Hello,

We sell cupboard fittings through DIY stores and want to add a pull-out wire basket for kitchen and bathroom cabinets. People lose things at the back of a deep cupboard and don't want to kneel to find them. It has to be a cheap product. We expect to sell 60,000 a year.

The clear space in the cabinet is 350 mm wide and 470 mm deep, and we want 10 mm free all round. The unit should be no higher than 100 mm, so that bottles lift out easily, with a usable floor of at least 240 x 360 mm. The buyer fixes it to the 16 mm cabinet floor with ordinary No. 8 (4.2 mm) pan-head screws. The cabinet sides must not be drilled. Carriage is charged by weight, so please stay under 2.2 kg.

It should come out by at least 350 mm and stop safely at both ends. Fully out, it must carry 13 kg of jars and pans, spread over the floor, without lasting damage. It must also survive a hard tug of 100 N at the front, and stay shut until somebody pulls it.

Small jars and tubes, from 30 mm across, should stand upright and not slip out through the floor or sides. Customers want to split the space into at least three bays and change the split by hand.

The basket must lift out for washing without tools, but not jump off in use. It will live under sinks, in damp air with the odd spill, and be opened about ten times a day for ten years.

Could you let us have a proposal?

Regards,
Purchasing, cupboard fittings

## Design

**What the cabinet and the hand ask for**

With 10 mm free all round, the unit may fill 330 x 450 mm. The 13 kg asked is 128 N. The hard case is the open basket, because its whole load then hangs in front of its fixings. The other cases are the 100 N tug, the blows at the end stops, and a firm lift for washing.

**Getting 350 mm out of a 450 mm space**

| Choice | Alternative | Why it loses |
|---|---|---|
| Three-rail ball slides, 400 long, stroke 2 x 195 = 390 mm | Two-rail slides, 400 long | With a quarter of the length kept as overlap, they open only 300 mm |
| | Frame wires running in plastic guides | At 350 mm out, 65 mm of a 415 mm frame is still held. 13 kg then lifts its rear with 128 x 142.5/65 = 281 N, and it drags |
| Two cross straps as the base | A 1 mm sheet tray, 312 x 400 | It weighs 0.98 kg against 0.26 kg for the straps, and takes the product to about 2.6 kg |
| Floor wires from side to side | Floor wires from front to back | 14 wires at the same pitch sag 13 mm, against 3 mm |

The next slide length, 450 mm, would pass the depth limit once its front end is added. The slides stand beside the basket, 10 mm thick and 27 mm high. This still leaves 270 mm between the uprights.

**A floor that doesn't sag**

Twenty 2.8 mm wires lie 20 mm apart on the bottom frame. Each takes 6.4 N over 283 mm: 6.4 x 283/8 = 226 N·mm, or 105 MPa against a yield of 355, with 3 mm of sag. A 2 mm wire would sag 11.5 mm and tip the jars. A 0.5 mm polypropylene liner covers the 17.2 mm gaps.

**Three rings and a handle that adds no depth**

The bottom frame alone would see 32 x (160 - 100) = 1920 N·mm between its mounts, or 215 MPa in 4.5 mm wire. Six uprights tie it to a middle ring and a top rim, which take a share. The middle ring also divides the sides and back: no gap there is over 24.5 mm, where two rings would leave 52 mm.

The front of the middle ring rises as the handle, 4.5 mm behind the front plane. The rim's ends turn down beside it as posts, with a tie bar between them. Below this bar the front is open by 57 - 23.5 - 4.5 = 29 mm, too little for a 30 mm jar. A bar 3 mm higher would leave 32 mm, and the thinnest jars could slip out if the liner's edge bent. A tug presses the handle's legs against this bar and bends them over the 25 mm above it: 50 x 25 = 1250 N·mm, or 140 MPa. Spread over 80 mm of hand, 100 N gives 50 x (64 - 20) = 2200 N·mm, or 246 MPa, even if the handle's ends were free to turn.

**Held in use, free for washing**

Screwing the basket to the slides would need tools at every wash. Instead, the frame wire snaps into four acetal hooks staked to the drawer rails. The mouth is 3.7 mm for a 4.5 mm wire, so the jaw gives 0.8 mm. The wire has 0.75 mm of float each way in every hook, so basket and base may differ by 1.5 mm in width without loading the balls sideways.

Each hook stands between two floor wires with 0.6 mm on either side. These wires draw the slides along. A 100 N tug lifts each rear hook's wire with 100 x 58.5/320/2 = 9 N, less the basket's weight. I estimate that about 20 N frees a corner.

**Holding down an open basket**

Fully out, the load's centre is 251 mm ahead of the front strap, and the straps are 278 mm apart. The rear strap is pulled up with 128 x 251/278 = 116 N. Its screws stand 13 mm inside the slides' outer faces, where the strip sees 58 x 13.75/12.45 = 64 MPa. With screws 100 mm in, it would see over 400 MPa and bend.

The hooks pass 5.9 mm above the screw heads. The holes are 4.8 mm, and a 16 mm screw enters the board by 14.5 mm.

**Bays that move by hand**

Three rods cross the basket at rim height, each with a clip at both ends. The clip's mouth is 3.8 mm, 84 percent of the rim wire, so it snaps on. Its 4.2 mm seat grips by friction. To pass an upright, a divider is pulled off and clipped on again.

**Materials and processes at 60,000 a year**

| Piece | Material | Process, and what it asks |
|---|---|---|
| Rim, middle ring, bottom frame | S355 wire, 4.5 mm | CNC wire forming. Inside bend radii are over one wire diameter; the closed rings are butt welded mid-back |
| Tie bar, uprights, floor wires, rods | S355 wire, 4.5, 4.2, 2.8 and 3.5 mm | Straightened and cut |
| Basket | The same | Resistance welded at crossings and butted ends, then chrome plated as one |
| Hooks, clips | Acetal | Injection moulded, with draft and thick places cored out; a side core for the clip's socket |
| Liner | Polypropylene sheet | Steel-rule die |
| Straps | Galvanised DX51D, 1.5 mm | Progressive die, holes clear of the bends |

The slides are bought closed and greased: 1 mm steel, rated 25 kg, with a hold-in catch and holes punched to order. The eight 4 mm tubular rivets are bought too.

**Putting it together**

1. Weld the floor wires to the bottom frame. Weld the tie bar between the rim's posts while these can still close in, then add the middle ring, floor and uprights.
2. Plate the basket. Plastics come later, away from heat and plating baths.
3. Draw out each slide, stake two hooks to it, and rivet it to the straps.
4. Press the basket into the hooks, bow in the liner, and snap on the dividers.
5. The buyer lifts the basket off, since the unfixed unit would tip with it drawn out, then draws out the slides and drives four screws.

**Check against the brief**

| Target | Verdict |
|---|---|
| 350 x 470 space, 10 mm free | Met: 316 x 420, with 17 mm free at each side |
| Height up to 100 mm | Met: 86 mm over the clips |
| Usable floor 240 x 360 | Met: 270 x 406 |
| Opens 350 mm, stops at both ends | Opening met: 390 mm, with stops in the slides. Stopping safely is missed: a hard slam may break the hooks' jaws. They need posts, and then a slam test |
| 13 kg, fully out | Spread over the floor: to be tested. I estimate 200 MPa in the middle rail, against a yield of 235. With most of it at the front: missed, as the slides may yield |
| 100 N tug | Handle wire holds at 246 MPa, against a yield of 355; the tie bar, its welds and the hooks' grip are to be tested |
| Stays shut | To be tested: catch in the bought slide |
| Jars from 30 mm | Held in: met, as the widest gap is the 29 mm under the tie bar, which the liner narrows to 25.7 mm. Other gaps are 25 mm or less. Standing steady on the liner is to be tested |
| Three bays, changed by hand | Met for goods over 50 mm tall: four bays. Lower ones can pass under the rods; a panel hung from each rod would stop them, and Purchasing has still to say whether it is wanted |
| Lifts out without tools | Met in principle; lifting force to be tested. Not jumping off in use isn't shown: the hooks' 20 N is only an estimate, against 9 N in a tug, and their jaws need the posts |
| Under 2.2 kg | Met as drawn: wirework 0.85 + slides 0.62 + straps 0.26 + the rest 0.13 = 1.86 kg, over my own aim of 1.7. The stronger slides are still to be weighed |
| No. 8 screws, 16 mm floor, sides undrilled | Met: 4.8 mm holes, 14.5 mm of screw in the board, nothing fixed to the sides |
| Damp, ten years (36,500 openings) | To be tested |
| Cheap | Not costed: the slides, wirework and tools have to be priced |

These points are still open:

- The hooks can turn on the round frame wire, so the load twists the slides. With most of 13 kg at the front, the open slides may yield, and the load could land on somebody's feet. The basket is nothing to lean on. Before release it needs a stronger bought slide, worked out for 13 kg at the front and a leaning hand; 7 mm more at each side and 0.34 kg are free for it. The rear strap and the rear hooks' grip must be checked for the same load.
- A hard slam leaves little reserve at the root of the hooks' jaws, and a broken jaw can let a full basket off its slides, onto somebody's feet. Before release each hook needs a stiff post beside the jaw to take the blow; the post, and the staked stud at which the blow pries, must be sized for a 13 kg slam.
- The corner uprights rely on welds set down by 0.8 mm, which production must hold.
- The clips' grip will relax, so a heavy jar slammed against a divider can shift it. Aged clips must go through the slam test too, and get a tighter seat if they slip.

The model doesn't have the two changes called for above yet: its slides are still the weaker ones, and its hooks have no posts.

design.py (build123d, millimetres) builds the pieces and their assembly, and ends with product, the parts list, where each made piece names the folder of its shop programs. Its other words: bodies: what moves as one, the first standing still; joins: how the copies of a body hold; joints: a tree, each at 0 in the pose drawn; after: joints that move first; holds_by: the pair that keeps a setting, or hand, or load; flexible: thin and springy; stops: copies that meet at the end of a range; order: each copy with the way it comes from, and how far; show: about six seconds of the product at work; stands: false if it is held, hung or bolted down; mounted: what a wall, door or bench holds; set: formed after fitting; carries: the load of its use; yearly: how many are made in a year; spec: the ratings, loads, sizes and flows of such a product.

FILE: design.py
"""Pull-out wire basket on two telescopic slides, for the floor of a cabinet."""
from math import radians, sqrt, tan

from build123d import *


# Basket: sizes to the wires' centre lines, about the middle of its plan
WIRE_STEEL = "structural steel S355"
WIRE = 4.5  # rim, ring, frame and tie bar
WIDTH, DEPTH = 283, 415
SIDE, FRONT, BACK = WIDTH / 2, -DEPTH / 2, DEPTH / 2
FRAME_Z, RING_Z, TIE_Z, RIM_Z, HANDLE_Z = 23.5, 51, 57, 80, 82
CORNER_R, ARCH_R, FOOT_R = 8, 14, 8
POST_X, HANDLE_X = 84, 64
END_CHAMFER = 0.5
UPRIGHT_D, UPRIGHT_L, UPRIGHT_Z, UPRIGHT_PITCH = 4.2, 62, 21, 140
UPRIGHT_X = SIDE - (WIRE + UPRIGHT_D) / 2
FLOOR_D, FLOOR_L, FLOOR_PITCH, FLOOR_COUNT = 2.8, 286, 20, 20
FLOOR_Z = FRAME_Z + (WIRE + FLOOR_D) / 2
TIE_L = 2 * POST_X - WIRE

# Liner
LINER_W, LINER_L, LINER_R, LINER_Y = 278, 410, 12, 2.5
LINER_T = 0.5
NOTCH_W = 8  # the notches round the uprights locate it
HOOK_NOTCH_W, HOOK_NOTCH_X, HOOK_NOTCH_R = 18, 135, 1

# Dividers
DIVIDER_Y = (-116.5, 19.5, 106)
ROD_D, BALL_D, SLEEVE_D, SLEEVE_L, SLEEVE_R = 3.5, 12, 7, 22, 0.5
SOCKET_D, SOCKET_FLOOR, GRIP_L = 3.4, 4.5, 6  # the rod is pressed home to the floor, measured from the ball's centre
SOCKET_RELIEF, SOCKET_MOUTH = 3.6, 3.8  # the entry is relieved and drafted
SEAT_D, SEAT_L, SEAT_FLARE = 4.2, 3, 7  # grips the rim at its middle, so that a skewed divider doesn't prise it open
MOUTH_W, THROAT_Z, LEAD_IN_W = 3.8, -1.8, 5.4  # the jaw opens downward, and comes off with about 10 N
VAULT_W, VAULT_H, VAULT_Z = 6, 3.2, 2.6  # hollows the crown into one long spring
PAD_W, PAD_R = 1.2, 0.8  # hangs from the crown onto the rim, so that a thumb can't drive the rim into the vault
DRAFT = 0.6
ROD_L = WIDTH - 2 * SOCKET_FLOOR

# Rail hooks, about the frame wire: each stands between two floor wires, which draw it along
HOOK_W, HOOK_Y, HOOK_TOP, HOOK_LEAD = 16, 8 * FLOOR_PITCH, 6, 1.5
LEG_T, HOOK_T, HOOK_R, HOOK_BOTTOM, JAW_GAP = 1.5, 2, 0.5, -13, 1.5
JAW_ROOT = 4  # the floor under the jaw takes the basket's blow at the end stops
FLOAT = 0.75  # each way, so that errors of 1.5 in the width of basket and base don't load the balls
BARB, BARB_Z, BARB_LAND = 0.8, 2.4, 0.5
STUD_W, STUD_H, STUD_L = 9, 3, 4.5  # stands so far through the drawer rail, until it is heat staked
STAKE_RIM, STAKE_H = 1.25, 2
HOOK_BACK = WIRE / 2 + FLOAT + LEG_T

# Slides: depths run from the outer face, lengths from the front end
SLIDE_H, SLIDE_L, SLIDE_DEEP = 27, 400, 10
RAIL_T = 1  # the hooks can turn on the frame wire, so the rails bear its twist as well as its weight
SLIDE_X, SLIDE_Y, SLIDE_Z = SIDE + HOOK_BACK + SLIDE_DEEP, -190, 24
CABINET_LIP, CABINET_R, CABINET_TURN = 7.5, 2.5, 1.2
MIDDLE_H, MIDDLE_L, MIDDLE_WEB, MIDDLE_LIP, MIDDLE_R, MIDDLE_TURN = 21, 390, 2.2, 8, 1.5, 0.7
DRAWER_H, DRAWER_LIP, DRAWER_R, DRAWER_NOSE, TAB_DEEP = 15, 3.5, 1.2, 5, 8
STAGE = 195  # travel of each moving rail
BALL, BALL_DEEP, ROW_L, LUG_L = 2.5, 5, 170, 5
OUTER_ROW, INNER_ROW = (SLIDE_H + MIDDLE_H - 2 * RAIL_T) / 4, (MIDDLE_H + DRAWER_H - 2 * RAIL_T) / 4
WINDOW, WINDOW_Y, WINDOW_PITCH, STOP_L = 6, 10.5, 10.4, 16
PORT_D, PORT_Y = 3.5, 288
LANCE_L, LANCE_H = 2.5, 11.5
ACCESS_L, ACCESS_H, ACCESS_Y = 16, 10, (155, 220)  # with the slide drawn out, they pass the staking tip and the rivet punch
CUSHION_DEEP = 6.5  # the hooks' staked heads pass over it
PLAY, BALL_PLAY = 0.2, 0.05

# Base straps
STRAP_T, STRAP_W, STRAP_H, STRAP_Y, STRAP_R, STRAP_CORNER = 1.5, 38, 36.5, 139, 1.5, 2
JOGGLE, JOGGLE_Z = 3, 7
SLOT_L, SLOT_W, SLOT_X = 90, 20, 75  # lighten the strap where it only spaces the slides
RIVET_D, RIVET_WALL, RIVET_HOLE, RIVET_PITCH = 4, 0.5, 4.2, 24  # DIN 7340 tubular rivets, which leave the holes open
RIVET_FLANGE, RIVET_ROLL, RIVET_ROLL_H = 6, 5.6, 0.8
SCREW_HOLE, SCREW_X = 4.8, 143  # for the fitter's No. 8 (ST4.2 x 16) pan-head screws, driven with the basket out
RIVET_Y = [y + side * RIVET_PITCH / 2 for y in (-STRAP_Y, STRAP_Y) for side in (-1, 1)]


def both_sides(half):
    """The centre line of a bent piece, as (corner, bend radius), mirrored about x = 0."""
    return [((-x, y, z), r) for (x, y, z), r in reversed(half)] + half


RIM_PATH = both_sides([
    ((SIDE, BACK, RIM_Z), CORNER_R), ((SIDE, FRONT, RIM_Z), CORNER_R),
    ((POST_X, FRONT, RIM_Z), ARCH_R), ((POST_X, FRONT, FRAME_Z + WIRE / 2), 0)])
RING_PATH = both_sides([
    ((HANDLE_X, FRONT + WIRE, HANDLE_Z), ARCH_R), ((HANDLE_X, FRONT + WIRE, RING_Z), FOOT_R),
    ((SIDE, FRONT + WIRE, RING_Z), CORNER_R), ((SIDE, BACK, RING_Z), CORNER_R),
    ((0, BACK, RING_Z), 0)])  # butt welded at the back
FRAME_PATH = both_sides([
    ((SIDE, FRONT, FRAME_Z), CORNER_R), ((SIDE, BACK, FRAME_Z), CORNER_R),
    ((0, BACK, FRAME_Z), 0)])  # butt welded at the back
STRAP_PATH = both_sides([  # the strap runs right across under the liner
    ((SLIDE_X + STRAP_T / 2 - JOGGLE, 0, STRAP_T / 2), STRAP_R + STRAP_T / 2),
    ((SLIDE_X + STRAP_T / 2 - JOGGLE, 0, JOGGLE_Z), STRAP_R + STRAP_T / 2),
    ((SLIDE_X + STRAP_T / 2, 0, JOGGLE_Z + JOGGLE), STRAP_R + STRAP_T / 2),
    ((SLIDE_X + STRAP_T / 2, 0, STRAP_H), 0)])


def centre_line(path):
    closed = path[0] == path[-1]
    with BuildLine() as line:
        FilletPolyline(*[p for p, r in path if r or not closed], radius=[r for p, r in path if r], close=closed)
    return line.wire()


def bent_wire(path):
    line = centre_line(path)
    with BuildPart() as wire:
        with BuildSketch(Plane(line @ 0, z_dir=line % 0)):
            Circle(WIRE / 2)
        sweep(path=line)
    return wire.part


def straight_wire(d, length, plane, ends=0):
    with BuildPart() as wire:
        with BuildSketch(plane):
            Circle(d / 2)
        extrude(amount=length / 2, both=True)
        if ends:
            chamfer(wire.edges().filter_by(GeomType.CIRCLE), ends)
    return wire.part


def make_top_rim():
    return bent_wire(RIM_PATH)


def make_middle_ring():
    """Its front rises as the handle."""
    return bent_wire(RING_PATH)


def make_bottom_frame():
    return bent_wire(FRAME_PATH)


def make_tie_bar():
    return straight_wire(WIRE, TIE_L, Plane.YZ)


def make_upright():
    return straight_wire(UPRIGHT_D, UPRIGHT_L, Plane.XY, END_CHAMFER)


def make_floor_wire():
    return straight_wire(FLOOR_D, FLOOR_L, Plane.YZ)


def make_divider_rod():
    return straight_wire(ROD_D, ROD_L, Plane.YZ, END_CHAMFER)


def clip_socket():
    with BuildPart() as socket:
        with BuildSketch():
            Polygon((-SOCKET_FLOOR, 0), (-SOCKET_FLOOR, SOCKET_D / 2), (-SOCKET_FLOOR - GRIP_L, SOCKET_D / 2),
                    (-SOCKET_FLOOR - GRIP_L, SOCKET_RELIEF / 2), (-SLEEVE_L, SOCKET_MOUTH / 2), (-SLEEVE_L, 0), align=None)
        revolve(axis=Axis.X)
    return socket.part


def make_divider_clip():
    """About the ball's centre: the rim runs along y, the rod toward -x."""
    with BuildPart() as clip:
        with BuildSketch(Plane.YZ):
            Circle(SLEEVE_D / 2)
        extrude(amount=-SLEEVE_L)
        fillet(clip.edges().sort_by(Axis.X)[0], SLEEVE_R)
        Sphere(BALL_D / 2, rotation=(0, 90, 0))
        add(clip_socket(), mode=Mode.SUBTRACT)
        with BuildSketch(Plane.XZ) as jaw:
            Polygon((-SEAT_D / 2, 0), (-MOUTH_W / 2, THROAT_Z), (-LEAD_IN_W / 2, -BALL_D / 2),
                    (LEAD_IN_W / 2, -BALL_D / 2), (MOUTH_W / 2, THROAT_Z), (SEAT_D / 2, 0), align=None)
            with Locations((0, VAULT_Z)):
                Ellipse(VAULT_W / 2, VAULT_H / 2)
                Rectangle(PAD_W, VAULT_H, mode=Mode.SUBTRACT)
            fillet(jaw.vertices().filter_by_position(Axis.X, -PAD_W, PAD_W), PAD_R)
        extrude(amount=BALL_D / 2, both=True, taper=-DRAFT, mode=Mode.SUBTRACT)
        flared = SEAT_D / 2 + (BALL_D - SEAT_L) / 2 * tan(radians(SEAT_FLARE))
        with BuildSketch():
            Polygon((0, -BALL_D / 2), (flared, -BALL_D / 2), (SEAT_D / 2, -SEAT_L / 2),
                    (SEAT_D / 2, SEAT_L / 2), (flared, BALL_D / 2), (0, BALL_D / 2), align=None)
        revolve(axis=Axis.Y, mode=Mode.SUBTRACT)
    return clip.part


def make_liner():
    with BuildPart() as liner:
        with BuildSketch():
            with Locations((0, LINER_Y)):
                RectangleRounded(LINER_W, LINER_L, LINER_R)
            with GridLocations(2 * (UPRIGHT_X + NOTCH_W / 2), UPRIGHT_PITCH, 2, 3):
                SlotOverall(2 * NOTCH_W, NOTCH_W, mode=Mode.SUBTRACT)
            with GridLocations(LINER_W, 2 * HOOK_Y, 2, 2):
                RectangleRounded(LINER_W - 2 * HOOK_NOTCH_X, HOOK_NOTCH_W, HOOK_NOTCH_R, mode=Mode.SUBTRACT)
        extrude(amount=LINER_T)
    return liner.part


def make_rail_hook(staked=True):
    """The frame wire lies on a cored seat beside the leg at +x, and a springy jaw snaps over it."""
    r, room = WIRE / 2, WIRE / 2 + FLOAT
    floor = HOOK_BOTTOM + JAW_ROOT
    with BuildPart() as hook:
        with BuildSketch(Plane.XZ) as section:
            Polygon((HOOK_BACK, HOOK_BOTTOM), (HOOK_BACK, HOOK_TOP), (room, HOOK_TOP),  # leg
                    (r, BARB_Z + BARB_LAND), (r, BARB_Z), (room, BARB_Z),  # its ledge
                    (room, -r), (JAW_GAP - room, -r), (JAW_GAP - room, floor), (-room, floor),  # seat
                    (-room, BARB_Z), (BARB - r, BARB_Z), (BARB - r, BARB_Z + BARB_LAND),  # barb
                    (-room, HOOK_TOP), (-room - HOOK_T, HOOK_TOP), (-room - HOOK_T, HOOK_BOTTOM), align=None)  # jaw
            with Locations((HOOK_BACK - HOOK_T, HOOK_BOTTOM + HOOK_T)):
                Rectangle(HOOK_BACK + room - JAW_GAP - 2 * HOOK_T, -r - 2 * HOOK_T - HOOK_BOTTOM, align=(Align.MAX, Align.MIN), mode=Mode.SUBTRACT)
            fillet(section.vertices().filter_by_position(Axis.Y, HOOK_BOTTOM, -r), HOOK_R)
        extrude(amount=HOOK_W / 2, both=True, taper=DRAFT)
        with BuildSketch(Plane.YZ):
            with Locations((-HOOK_W / 2, HOOK_TOP), (HOOK_W / 2, HOOK_TOP)):
                RegularPolygon(HOOK_LEAD, 4)
        extrude(amount=-room - HOOK_T, mode=Mode.SUBTRACT)  # leads the jaw in between the floor wires
        stud = Plane.YZ.shift_origin((0, 0, SLIDE_Z - FRAME_Z))
        with BuildSketch(stud.offset(HOOK_BACK - LEG_T / 2)):
            SlotOverall(STUD_W, STUD_H)
        extrude(amount=LEG_T / 2 + RAIL_T + (0 if staked else STUD_L))
        if staked:
            with BuildSketch(stud.offset(HOOK_BACK + RAIL_T)):
                SlotOverall(STUD_W + 2 * STAKE_RIM, STUD_H + 2 * STAKE_RIM)
            extrude(amount=STAKE_H)
    return hook.part


def make_base_strap():
    line = centre_line(STRAP_PATH)
    with BuildPart() as strap:
        with BuildSketch(Plane(line @ 0, x_dir=(1, 0, 0), z_dir=line % 0)):
            Rectangle(STRAP_T, STRAP_W)
        sweep(path=line)
        fillet(strap.edges().filter_by(Axis.X).group_by(Axis.Z)[-1], STRAP_CORNER)
        with BuildSketch(Plane.YZ):
            with Locations((-RIVET_PITCH / 2, SLIDE_Z), (RIVET_PITCH / 2, SLIDE_Z)):
                Circle(RIVET_HOLE / 2)
        extrude(amount=SLIDE_X + STRAP_T, both=True, mode=Mode.SUBTRACT)
        with Locations((-SCREW_X, 0, STRAP_T), (SCREW_X, 0, STRAP_T)):
            Hole(SCREW_HOLE / 2, STRAP_T)
        with BuildSketch():
            with Locations((-SLOT_X, 0), (SLOT_X, 0)):
                SlotOverall(SLOT_L, SLOT_W)
        extrude(amount=STRAP_T, mode=Mode.SUBTRACT)
    return strap.part


def make_rivet():
    """As set: the flange on z = 0, the rolled end inside the cabinet rail."""
    grip = STRAP_T + RAIL_T
    with BuildPart() as rivet:
        for d, z, height in (RIVET_FLANGE, 0, RIVET_WALL), (RIVET_D, 0, -grip), (RIVET_ROLL, -grip, -RIVET_ROLL_H):
            with BuildSketch(Plane.XY.offset(z)):
                Circle(d / 2)
                Circle(RIVET_D / 2 - RIVET_WALL, mode=Mode.SUBTRACT)
            extrude(amount=height)
        fillet(rivet.edges().group_by(Axis.Z)[-1], 0.8 * RIVET_WALL)
    return rivet.part


# The bought slide, shut: outer face on x = 0, front end on y = 0, the basket toward -x.
# It comes greased and closed, with its holes punched to order; its hold-in catch is left undrawn


def along(y):
    """Sketch plane across the slide, y from its front end: depth to the right, extruding rearward."""
    return Plane((0, y, 0), x_dir=(-1, 0, 0), z_dir=(0, 1, 0))


OUTER_FACE = Plane((0, 0, 0), x_dir=(0, 1, 0), z_dir=(-1, 0, 0))


def channel(height, web, lip, radius, turned):
    """A rolled section whose edges turn in by so much."""
    middle, deep = (web + lip) / 2, abs(lip - web)
    with BuildSketch() as section:
        with Locations((middle, 0)):
            RectangleRounded(deep, height, radius)
            RectangleRounded(deep - 2 * RAIL_T, height - 2 * RAIL_T, radius - RAIL_T, mode=Mode.SUBTRACT)
        with Locations((lip, 0)):
            Rectangle(deep, height - 2 * (RAIL_T + turned), mode=Mode.SUBTRACT)
    return section.sketch


def ball_rows(row, play=0):
    with BuildSketch() as rows:
        with Locations((BALL_DEEP, row), (BALL_DEEP, -row)):
            Circle(BALL / 2 + play)
    return rows.sketch


def make_cabinet_rail():
    with BuildPart() as rail:
        with BuildSketch(along(0)):
            add(channel(SLIDE_H, 0, CABINET_LIP, CABINET_R, CABINET_TURN))
            add(ball_rows(OUTER_ROW, BALL_PLAY), mode=Mode.SUBTRACT)
        extrude(amount=SLIDE_L)
        with BuildSketch(OUTER_FACE):
            with Locations((WINDOW_Y, -WINDOW_PITCH / 2), (WINDOW_Y, WINDOW_PITCH / 2)):
                Rectangle(WINDOW, WINDOW)
            with Locations((PORT_Y, -WINDOW_PITCH / 2), (PORT_Y, WINDOW_PITCH / 2)):
                Circle(PORT_D / 2)
            with Locations(*[(y - SLIDE_Y, 0) for y in RIVET_Y]):
                Circle(RIVET_HOLE / 2)
            with Locations((MIDDLE_L + RAIL_T + LANCE_L / 2, 0)):
                Rectangle(LANCE_L, LANCE_H)
        extrude(amount=RAIL_T, mode=Mode.SUBTRACT)
        with BuildSketch(OUTER_FACE):
            with Locations((MIDDLE_L + RAIL_T / 2, 0)):
                Rectangle(RAIL_T, LANCE_H)
        extrude(amount=RAIL_T + LANCE_L)  # the lanced rear stop
    return rail.part


def make_middle_rail():
    with BuildPart() as rail:
        with BuildSketch(along(0)):
            add(channel(MIDDLE_H, MIDDLE_WEB, MIDDLE_LIP, MIDDLE_R, MIDDLE_TURN))
        extrude(amount=MIDDLE_L)
        for row, start in (OUTER_ROW, STOP_L + STAGE), (INNER_ROW, MIDDLE_L - LUG_L - STAGE - ROW_L):
            with BuildSketch(along(start)):
                add(ball_rows(row))  # caged balls, drawn as bars
            extrude(amount=ROW_L)
        with BuildSketch(OUTER_FACE):
            with Locations(*[(y, 0) for y in ACCESS_Y]):
                SlotOverall(ACCESS_L, ACCESS_H)
        extrude(amount=SLIDE_DEEP, mode=Mode.SUBTRACT)
    return rail.part


def make_drawer_rail():
    with BuildPart() as rail:
        with BuildSketch(along(-DRAWER_NOSE)):
            add(channel(DRAWER_H, SLIDE_DEEP, DRAWER_LIP, DRAWER_R, 0))
            add(ball_rows(INNER_ROW, BALL_PLAY), mode=Mode.SUBTRACT)
        extrude(amount=DRAWER_NOSE + MIDDLE_L)
        with BuildSketch(along(-DRAWER_NOSE)):
            with Locations((SLIDE_DEEP - TAB_DEEP / 2, 0)):
                RectangleRounded(TAB_DEEP, DRAWER_H - 2 * RAIL_T - PLAY, DRAWER_R)
        extrude(amount=-RAIL_T)  # the front end is turned over the cushion
        with BuildSketch(along(MIDDLE_L - LUG_L)):
            with Locations((BALL_DEEP, 0)), GridLocations(0, DRAWER_H, 1, 2):
                Rectangle(BALL, 2 * RAIL_T)
        extrude(amount=LUG_L)  # the out-stop, which meets the ball cage
        with BuildSketch(OUTER_FACE):
            with Locations((-HOOK_Y - SLIDE_Y, 0), (HOOK_Y - SLIDE_Y, 0)):
                SlotOverall(STUD_W + PLAY, STUD_H + PLAY)
        extrude(amount=SLIDE_DEEP, mode=Mode.SUBTRACT)
    return rail.part


def make_rail_stop():
    """Lines the front of the cabinet rail; the slide's maker sets it in its two windows before the middle rail goes in from behind."""
    with BuildPart() as stop:
        with BuildSketch(along(0)):
            with Locations((CABINET_LIP / 2, 0)):
                RectangleRounded(CABINET_LIP - 2 * RAIL_T, SLIDE_H - 2 * RAIL_T, CABINET_R - RAIL_T)
            with Locations((MIDDLE_WEB - PLAY, 0)):
                Rectangle(SLIDE_DEEP, MIDDLE_H + 2 * PLAY, align=(Align.MIN, Align.CENTER), mode=Mode.SUBTRACT)
        extrude(amount=STOP_L)
        with BuildSketch(OUTER_FACE):
            with Locations((WINDOW_Y, -WINDOW_PITCH / 2), (WINDOW_Y, WINDOW_PITCH / 2)):
                Rectangle(WINDOW, WINDOW)
        extrude(amount=RAIL_T)
    return stop.part


def make_rail_cushion():
    """On the nose of the middle rail; the drawer rail shuts against it."""
    with BuildPart() as cushion:
        with BuildSketch(along(0)):
            with Locations((MIDDLE_WEB, 0)):
                Rectangle(DRAWER_LIP - MIDDLE_WEB, MIDDLE_H, align=(Align.MIN, Align.CENTER))
                Rectangle(CUSHION_DEEP - MIDDLE_WEB, DRAWER_H - 2 * (RAIL_T + PLAY), align=(Align.MIN, Align.CENTER))
        extrude(amount=-DRAWER_NOSE)
    return cushion.part


if __name__ == "__main__":
    upright, floor_wire, hook, strap = make_upright(), make_floor_wire(), make_rail_hook(), make_base_strap()
    rod, clip = make_divider_rod(), make_divider_clip()
    cabinet_rail, middle_rail, drawer_rail = make_cabinet_rail(), make_middle_rail(), make_drawer_rail()
    rail_stop, cushion, rivet = make_rail_stop(), make_rail_cushion(), make_rivet()
    sides = ((-1, 180), (1, 0))
    slides = [Location((s * SLIDE_X, SLIDE_Y, SLIDE_Z), (0, turn, 0)) for s, turn in sides]
    assembly = Compound(children=[
        *[Location((0, y, 0)) * strap for y in (-STRAP_Y, STRAP_Y)],  # Base strap
        *[place * cabinet_rail for place in slides],  # Cabinet rail
        *[place * rail_stop for place in slides],  # Rail stop
        *[place * middle_rail for place in slides],  # Middle rail
        *[place * cushion for place in slides],  # Rail cushion
        *[place * drawer_rail for place in slides],  # Drawer rail
        *[Location((s * (SLIDE_X + STRAP_T), y, SLIDE_Z), (0, s * 90, 0)) * rivet for s, turn in sides for y in RIVET_Y],  # Rivet
        *[Location((s * SIDE, y, FRAME_Z), (0, 0, turn)) * hook for s, turn in sides for y in (-HOOK_Y, HOOK_Y)],  # Rail hook
        Location() * make_bottom_frame(),  # Bottom frame-1
        *[Location((0, 0, FLOOR_Z)) * place * floor_wire for place in GridLocations(0, FLOOR_PITCH, 1, FLOOR_COUNT)],  # Floor wire
        *[Location((0, 0, UPRIGHT_Z + UPRIGHT_L / 2)) * place * upright for place in GridLocations(2 * UPRIGHT_X, UPRIGHT_PITCH, 2, 3)],  # Upright
        Location() * make_middle_ring(),  # Middle ring-1
        Location() * make_top_rim(),  # Top rim-1
        Location((0, FRONT, TIE_Z)) * make_tie_bar(),  # Tie bar-1
        Location((0, 0, FLOOR_Z + FLOOR_D / 2)) * make_liner(),  # Liner-1
        *[Location((0, y, RIM_Z)) * rod for y in DIVIDER_Y],  # Divider rod
        *[Location((s * SIDE, y, RIM_Z), (0, 0, turn)) * clip for y in DIVIDER_Y for s, turn in sides],  # Divider clip
    ])


def copies(name, count):
    return [f"{name}-{n}" for n in range(1, count + 1)]


def wire_piece(folder):
    return {"folder": folder, "material": WIRE_STEEL, "finish": "chrome"}


def slide_piece(grams, material="zinc steel", finish="zinc steel"):
    return {"bought": f"ball-bearing drawer slide {SLIDE_H} x {SLIDE_L}, {RAIL_T} mm steel, full extension, hold-in catch, 25 kg", "material": material, "finish": finish, "grams": grams}


FLOOR_WIRES, UPRIGHTS, HOOKS = copies("Floor wire", FLOOR_COUNT), copies("Upright", 6), copies("Rail hook", 4)
STRAPS, RIVETS = copies("Base strap", 2), copies("Rivet", 8)

SLIDE_PARTS = ["Cabinet rail", "Rail stop", "Middle rail", "Rail cushion", "Drawer rail"]
RINGS = ["Bottom frame-1", "Middle ring-1", "Top rim-1"]
DIVIDERS = {f"divider {n}": [f"Divider rod-{n}", f"Divider clip-{2 * n - 1}", f"Divider clip-{2 * n}"] for n in (1, 2, 3)}
# A divider slides until its ball meets an upright, or the next divider at its upright: (front, back) from where it stands
BALL_TO_UPRIGHT = sqrt((BALL_D + UPRIGHT_D) ** 2 - (WIRE + UPRIGHT_D) ** 2) / 2
BALL_TO_BALL = sqrt(BALL_D**2 - SEAT_D**2)
NEAR, FAR = BALL_TO_UPRIGHT, UPRIGHT_PITCH - BALL_TO_UPRIGHT

DIVIDER_RANGES = [[front - y, back - y] for y, (front, back) in zip(DIVIDER_Y, [(-FAR, -NEAR), (NEAR, FAR - BALL_TO_BALL), (NEAR + BALL_TO_BALL, FAR)])]
MOVE_ASIDE = [{}, {"set divider 3": DIVIDER_RANGES[2][1]}, {"set divider 2": DIVIDER_RANGES[1][0]}]
UP, DOWN, OUT, LEFT, RIGHT = [0, 0, 1], [0, 0, -1], [0, -1, 0], [-1, 0, 0], [1, 0, 0]

product = {
    "name": "Pull-out wire basket",
    "yearly": 60000,
    "pieces": {
        "Top rim": wire_piece("top_rim"),
        "Middle ring": wire_piece("middle_ring"),
        "Bottom frame": wire_piece("bottom_frame"),
        "Tie bar": wire_piece("tie_bar"),
        "Upright": wire_piece("upright"),
        "Floor wire": wire_piece("floor_wire"),
        "Divider rod": wire_piece("divider_rod"),
        "Divider clip": {"folder": "divider_clip", "material": "acetal (POM)", "finish": "#a6a6a6 plastic"},
        "Liner": {"folder": "liner", "material": "PP", "finish": "translucent white plastic", "flexible": True},
        "Rail hook": {"folder": "rail_hook", "material": "acetal (POM)", "finish": "black plastic", "set": True},
        "Base strap": {"folder": "base_strap", "material": "galvanised steel DX51D", "finish": "zinc steel"},
        "Rivet": {"bought": "DIN 7340 steel rivet 4 x 0.5 x 5, as set", "material": "zinc steel", "finish": "zinc steel", "grams": 0.3, "set": True},
        "Cabinet rail": slide_piece(118),
        "Middle rail": slide_piece(115),
        "Drawer rail": slide_piece(75),
        "Rail stop": slide_piece(1, "acetal (POM)", "black plastic"),
        "Rail cushion": slide_piece(1, "TPU", "black plastic"),
    },
    "bodies": {
        "base": STRAPS + RIVETS + copies("Cabinet rail", 2) + copies("Rail stop", 2),
        "left middle rail": ["Middle rail-1", "Rail cushion-1"],
        "right middle rail": ["Middle rail-2", "Rail cushion-2"],
        "basket": RINGS + FLOOR_WIRES + UPRIGHTS + HOOKS + copies("Drawer rail", 2) + ["Tie bar-1", "Liner-1"],
        **DIVIDERS,
    },
    "joins": [
        # resistance welds: crossings are set down 0.8, for a nugget 3.5 across (floor wires 0.5), and butt welds burn off 1;
        # the wires are drawn and cut to their welded lengths, just touching, with the frame and the middle ring unbroken
        *[[wire, "Bottom frame-1", "weld"] for wire in FLOOR_WIRES],
        *[[wire, ring, "weld"] for wire in UPRIGHTS for ring in RINGS],
        ["Top rim-1", "Bottom frame-1", "weld"], ["Top rim-1", "Middle ring-1", "weld"],
        ["Tie bar-1", "Top rim-1", "weld"], ["Tie bar-1", "Middle ring-1", "weld"],
        *[[rivet, f"Cabinet rail-{n // 4 + 1}", "stake"] for n, rivet in enumerate(RIVETS)],
        *[[hook, f"Drawer rail-{n // 2 + 1}", "stake"] for n, hook in enumerate(HOOKS)],
        *[[hook, "Bottom frame-1", "snap"] for hook in HOOKS],  # a firm lift at each corner frees the basket
        *[["Liner-1", wire, "rests"] for wire in FLOOR_WIRES],
        *[[rod, clip, "press"] for rod, *clips in DIVIDERS.values() for clip in clips],
        *[[clip, "Top rim-1", "snap"] for clip in copies("Divider clip", 6)],  # caught on the rim, yet free to slide along it
    ],
    "joints": [
        {"name": "extend right", "type": "slide", "on": "base", "moves": "right middle rail", "at": [SLIDE_X - BALL_DEEP, 0, SLIDE_Z], "axis": OUT, "range": [0, STAGE]},
        # the basket runs in both middle rails alike, and its out-stops draw them along
        {"name": "pull", "type": "slide", "on": "right middle rail", "moves": "basket", "at": [0, 0, SLIDE_Z], "axis": OUT, "range": [0, STAGE]},
        {"name": "extend left", "type": "slide", "on": "base", "moves": "left middle rail", "at": [BALL_DEEP - SLIDE_X, 0, SLIDE_Z], "axis": OUT, "range": [0, STAGE], "after": {"pull": STAGE}},
        # both clips of a divider grip; to pass an upright it is pulled off and clipped on again
        *[{"name": f"set {name}", "type": "slide", "on": "basket", "moves": name, "at": [0, y, RIM_Z], "axis": [0, 1, 0],
           "range": ends, "after": aside, "holds_by": [DIVIDERS[name][1], "Top rim-1"]}
          for name, y, ends, aside in zip(DIVIDERS, DIVIDER_Y, DIVIDER_RANGES, MOVE_ASIDE)],
    ],
    "stops": [
        {"joint": "extend left", "at": 0, "between": ["Middle rail-1", "Cabinet rail-1"]},
        {"joint": "extend left", "at": STAGE, "between": ["Middle rail-1", "Rail stop-1"]},
        {"joint": "extend right", "at": 0, "between": ["Middle rail-2", "Cabinet rail-2"]},
        {"joint": "extend right", "at": STAGE, "between": ["Middle rail-2", "Rail stop-2"]},
        {"joint": "pull", "at": 0, "between": ["Drawer rail-2", "Rail cushion-2"]},
        {"joint": "pull", "at": STAGE, "between": ["Drawer rail-2", "Middle rail-2"]},
    ],
    "order": [
        {"group": "floor", "steps": [{"put": ["Bottom frame-1"]}, {"put": FLOOR_WIRES, "from": UP, "travel": 20}]},
        {"group": "wirework", "steps": [
            {"put": ["Top rim-1"]},
            {"put": ["Tie bar-1"], "from": OUT, "travel": 20},  # while the posts are free to close in on it
            {"put": ["Middle ring-1"], "from": DOWN, "travel": 70},
            {"put": ["@floor"], "from": DOWN, "travel": 20},
            {"put": UPRIGHTS[:3], "from": RIGHT, "travel": 20},
            {"put": UPRIGHTS[3:], "from": LEFT, "travel": 20}]},
        {"put": STRAPS},
        *[step for n, inside, outside in ((1, RIGHT, LEFT), (2, LEFT, RIGHT)) for step in (  # each slide is drawn out to be staked and riveted
            {"group": f"slide {n}", "steps": [{"put": [f"{part}-{n}" for part in SLIDE_PARTS]}, {"put": HOOKS[2 * n - 2:2 * n], "from": inside, "travel": 20}]},
            {"put": [f"@slide {n}"], "from": UP, "travel": 40},
            {"put": RIVETS[4 * n - 4:4 * n], "from": outside, "travel": 10})],
        {"put": ["@wirework"], "from": UP, "travel": 40},
        {"put": ["Liner-1"], "from": UP, "travel": 70},  # bowed to pass the rings
        *[step for name, (rod, left, right) in DIVIDERS.items() for step in (
            {"group": name, "steps": [{"put": [rod]}, {"put": [left], "from": LEFT, "travel": 25}, {"put": [right], "from": RIGHT, "travel": 25}]},
            {"put": [f"@{name}"], "from": UP, "travel": 20})],
    ],
    "show": [
        {"move": {"pull": STAGE, "extend left": STAGE, "extend right": STAGE}, "seconds": 2},
        {"move": {"set divider 1": 70, "set divider 2": 40}, "seconds": 1},
        {"move": {"set divider 1": 0, "set divider 2": 0}, "seconds": 1},
        {"move": {"pull": 0, "extend left": 0, "extend right": 0}, "seconds": 2},
    ],
    "carries": [{"on": FLOOR_WIRES, "newtons": 128}],
    "stands": False,
    "mounted": STRAPS,  # screwed to the cabinet's floor, without which it tips when drawn out
    "spec": {"size": [315, 420, 85], "grams": 1700,
             "loads": [{"on": "Middle ring-1", "newtons": 100, "way": OUT, "at": [0, FRONT + WIRE, HANDLE_Z]}]},  # a hard pull on the handle
}
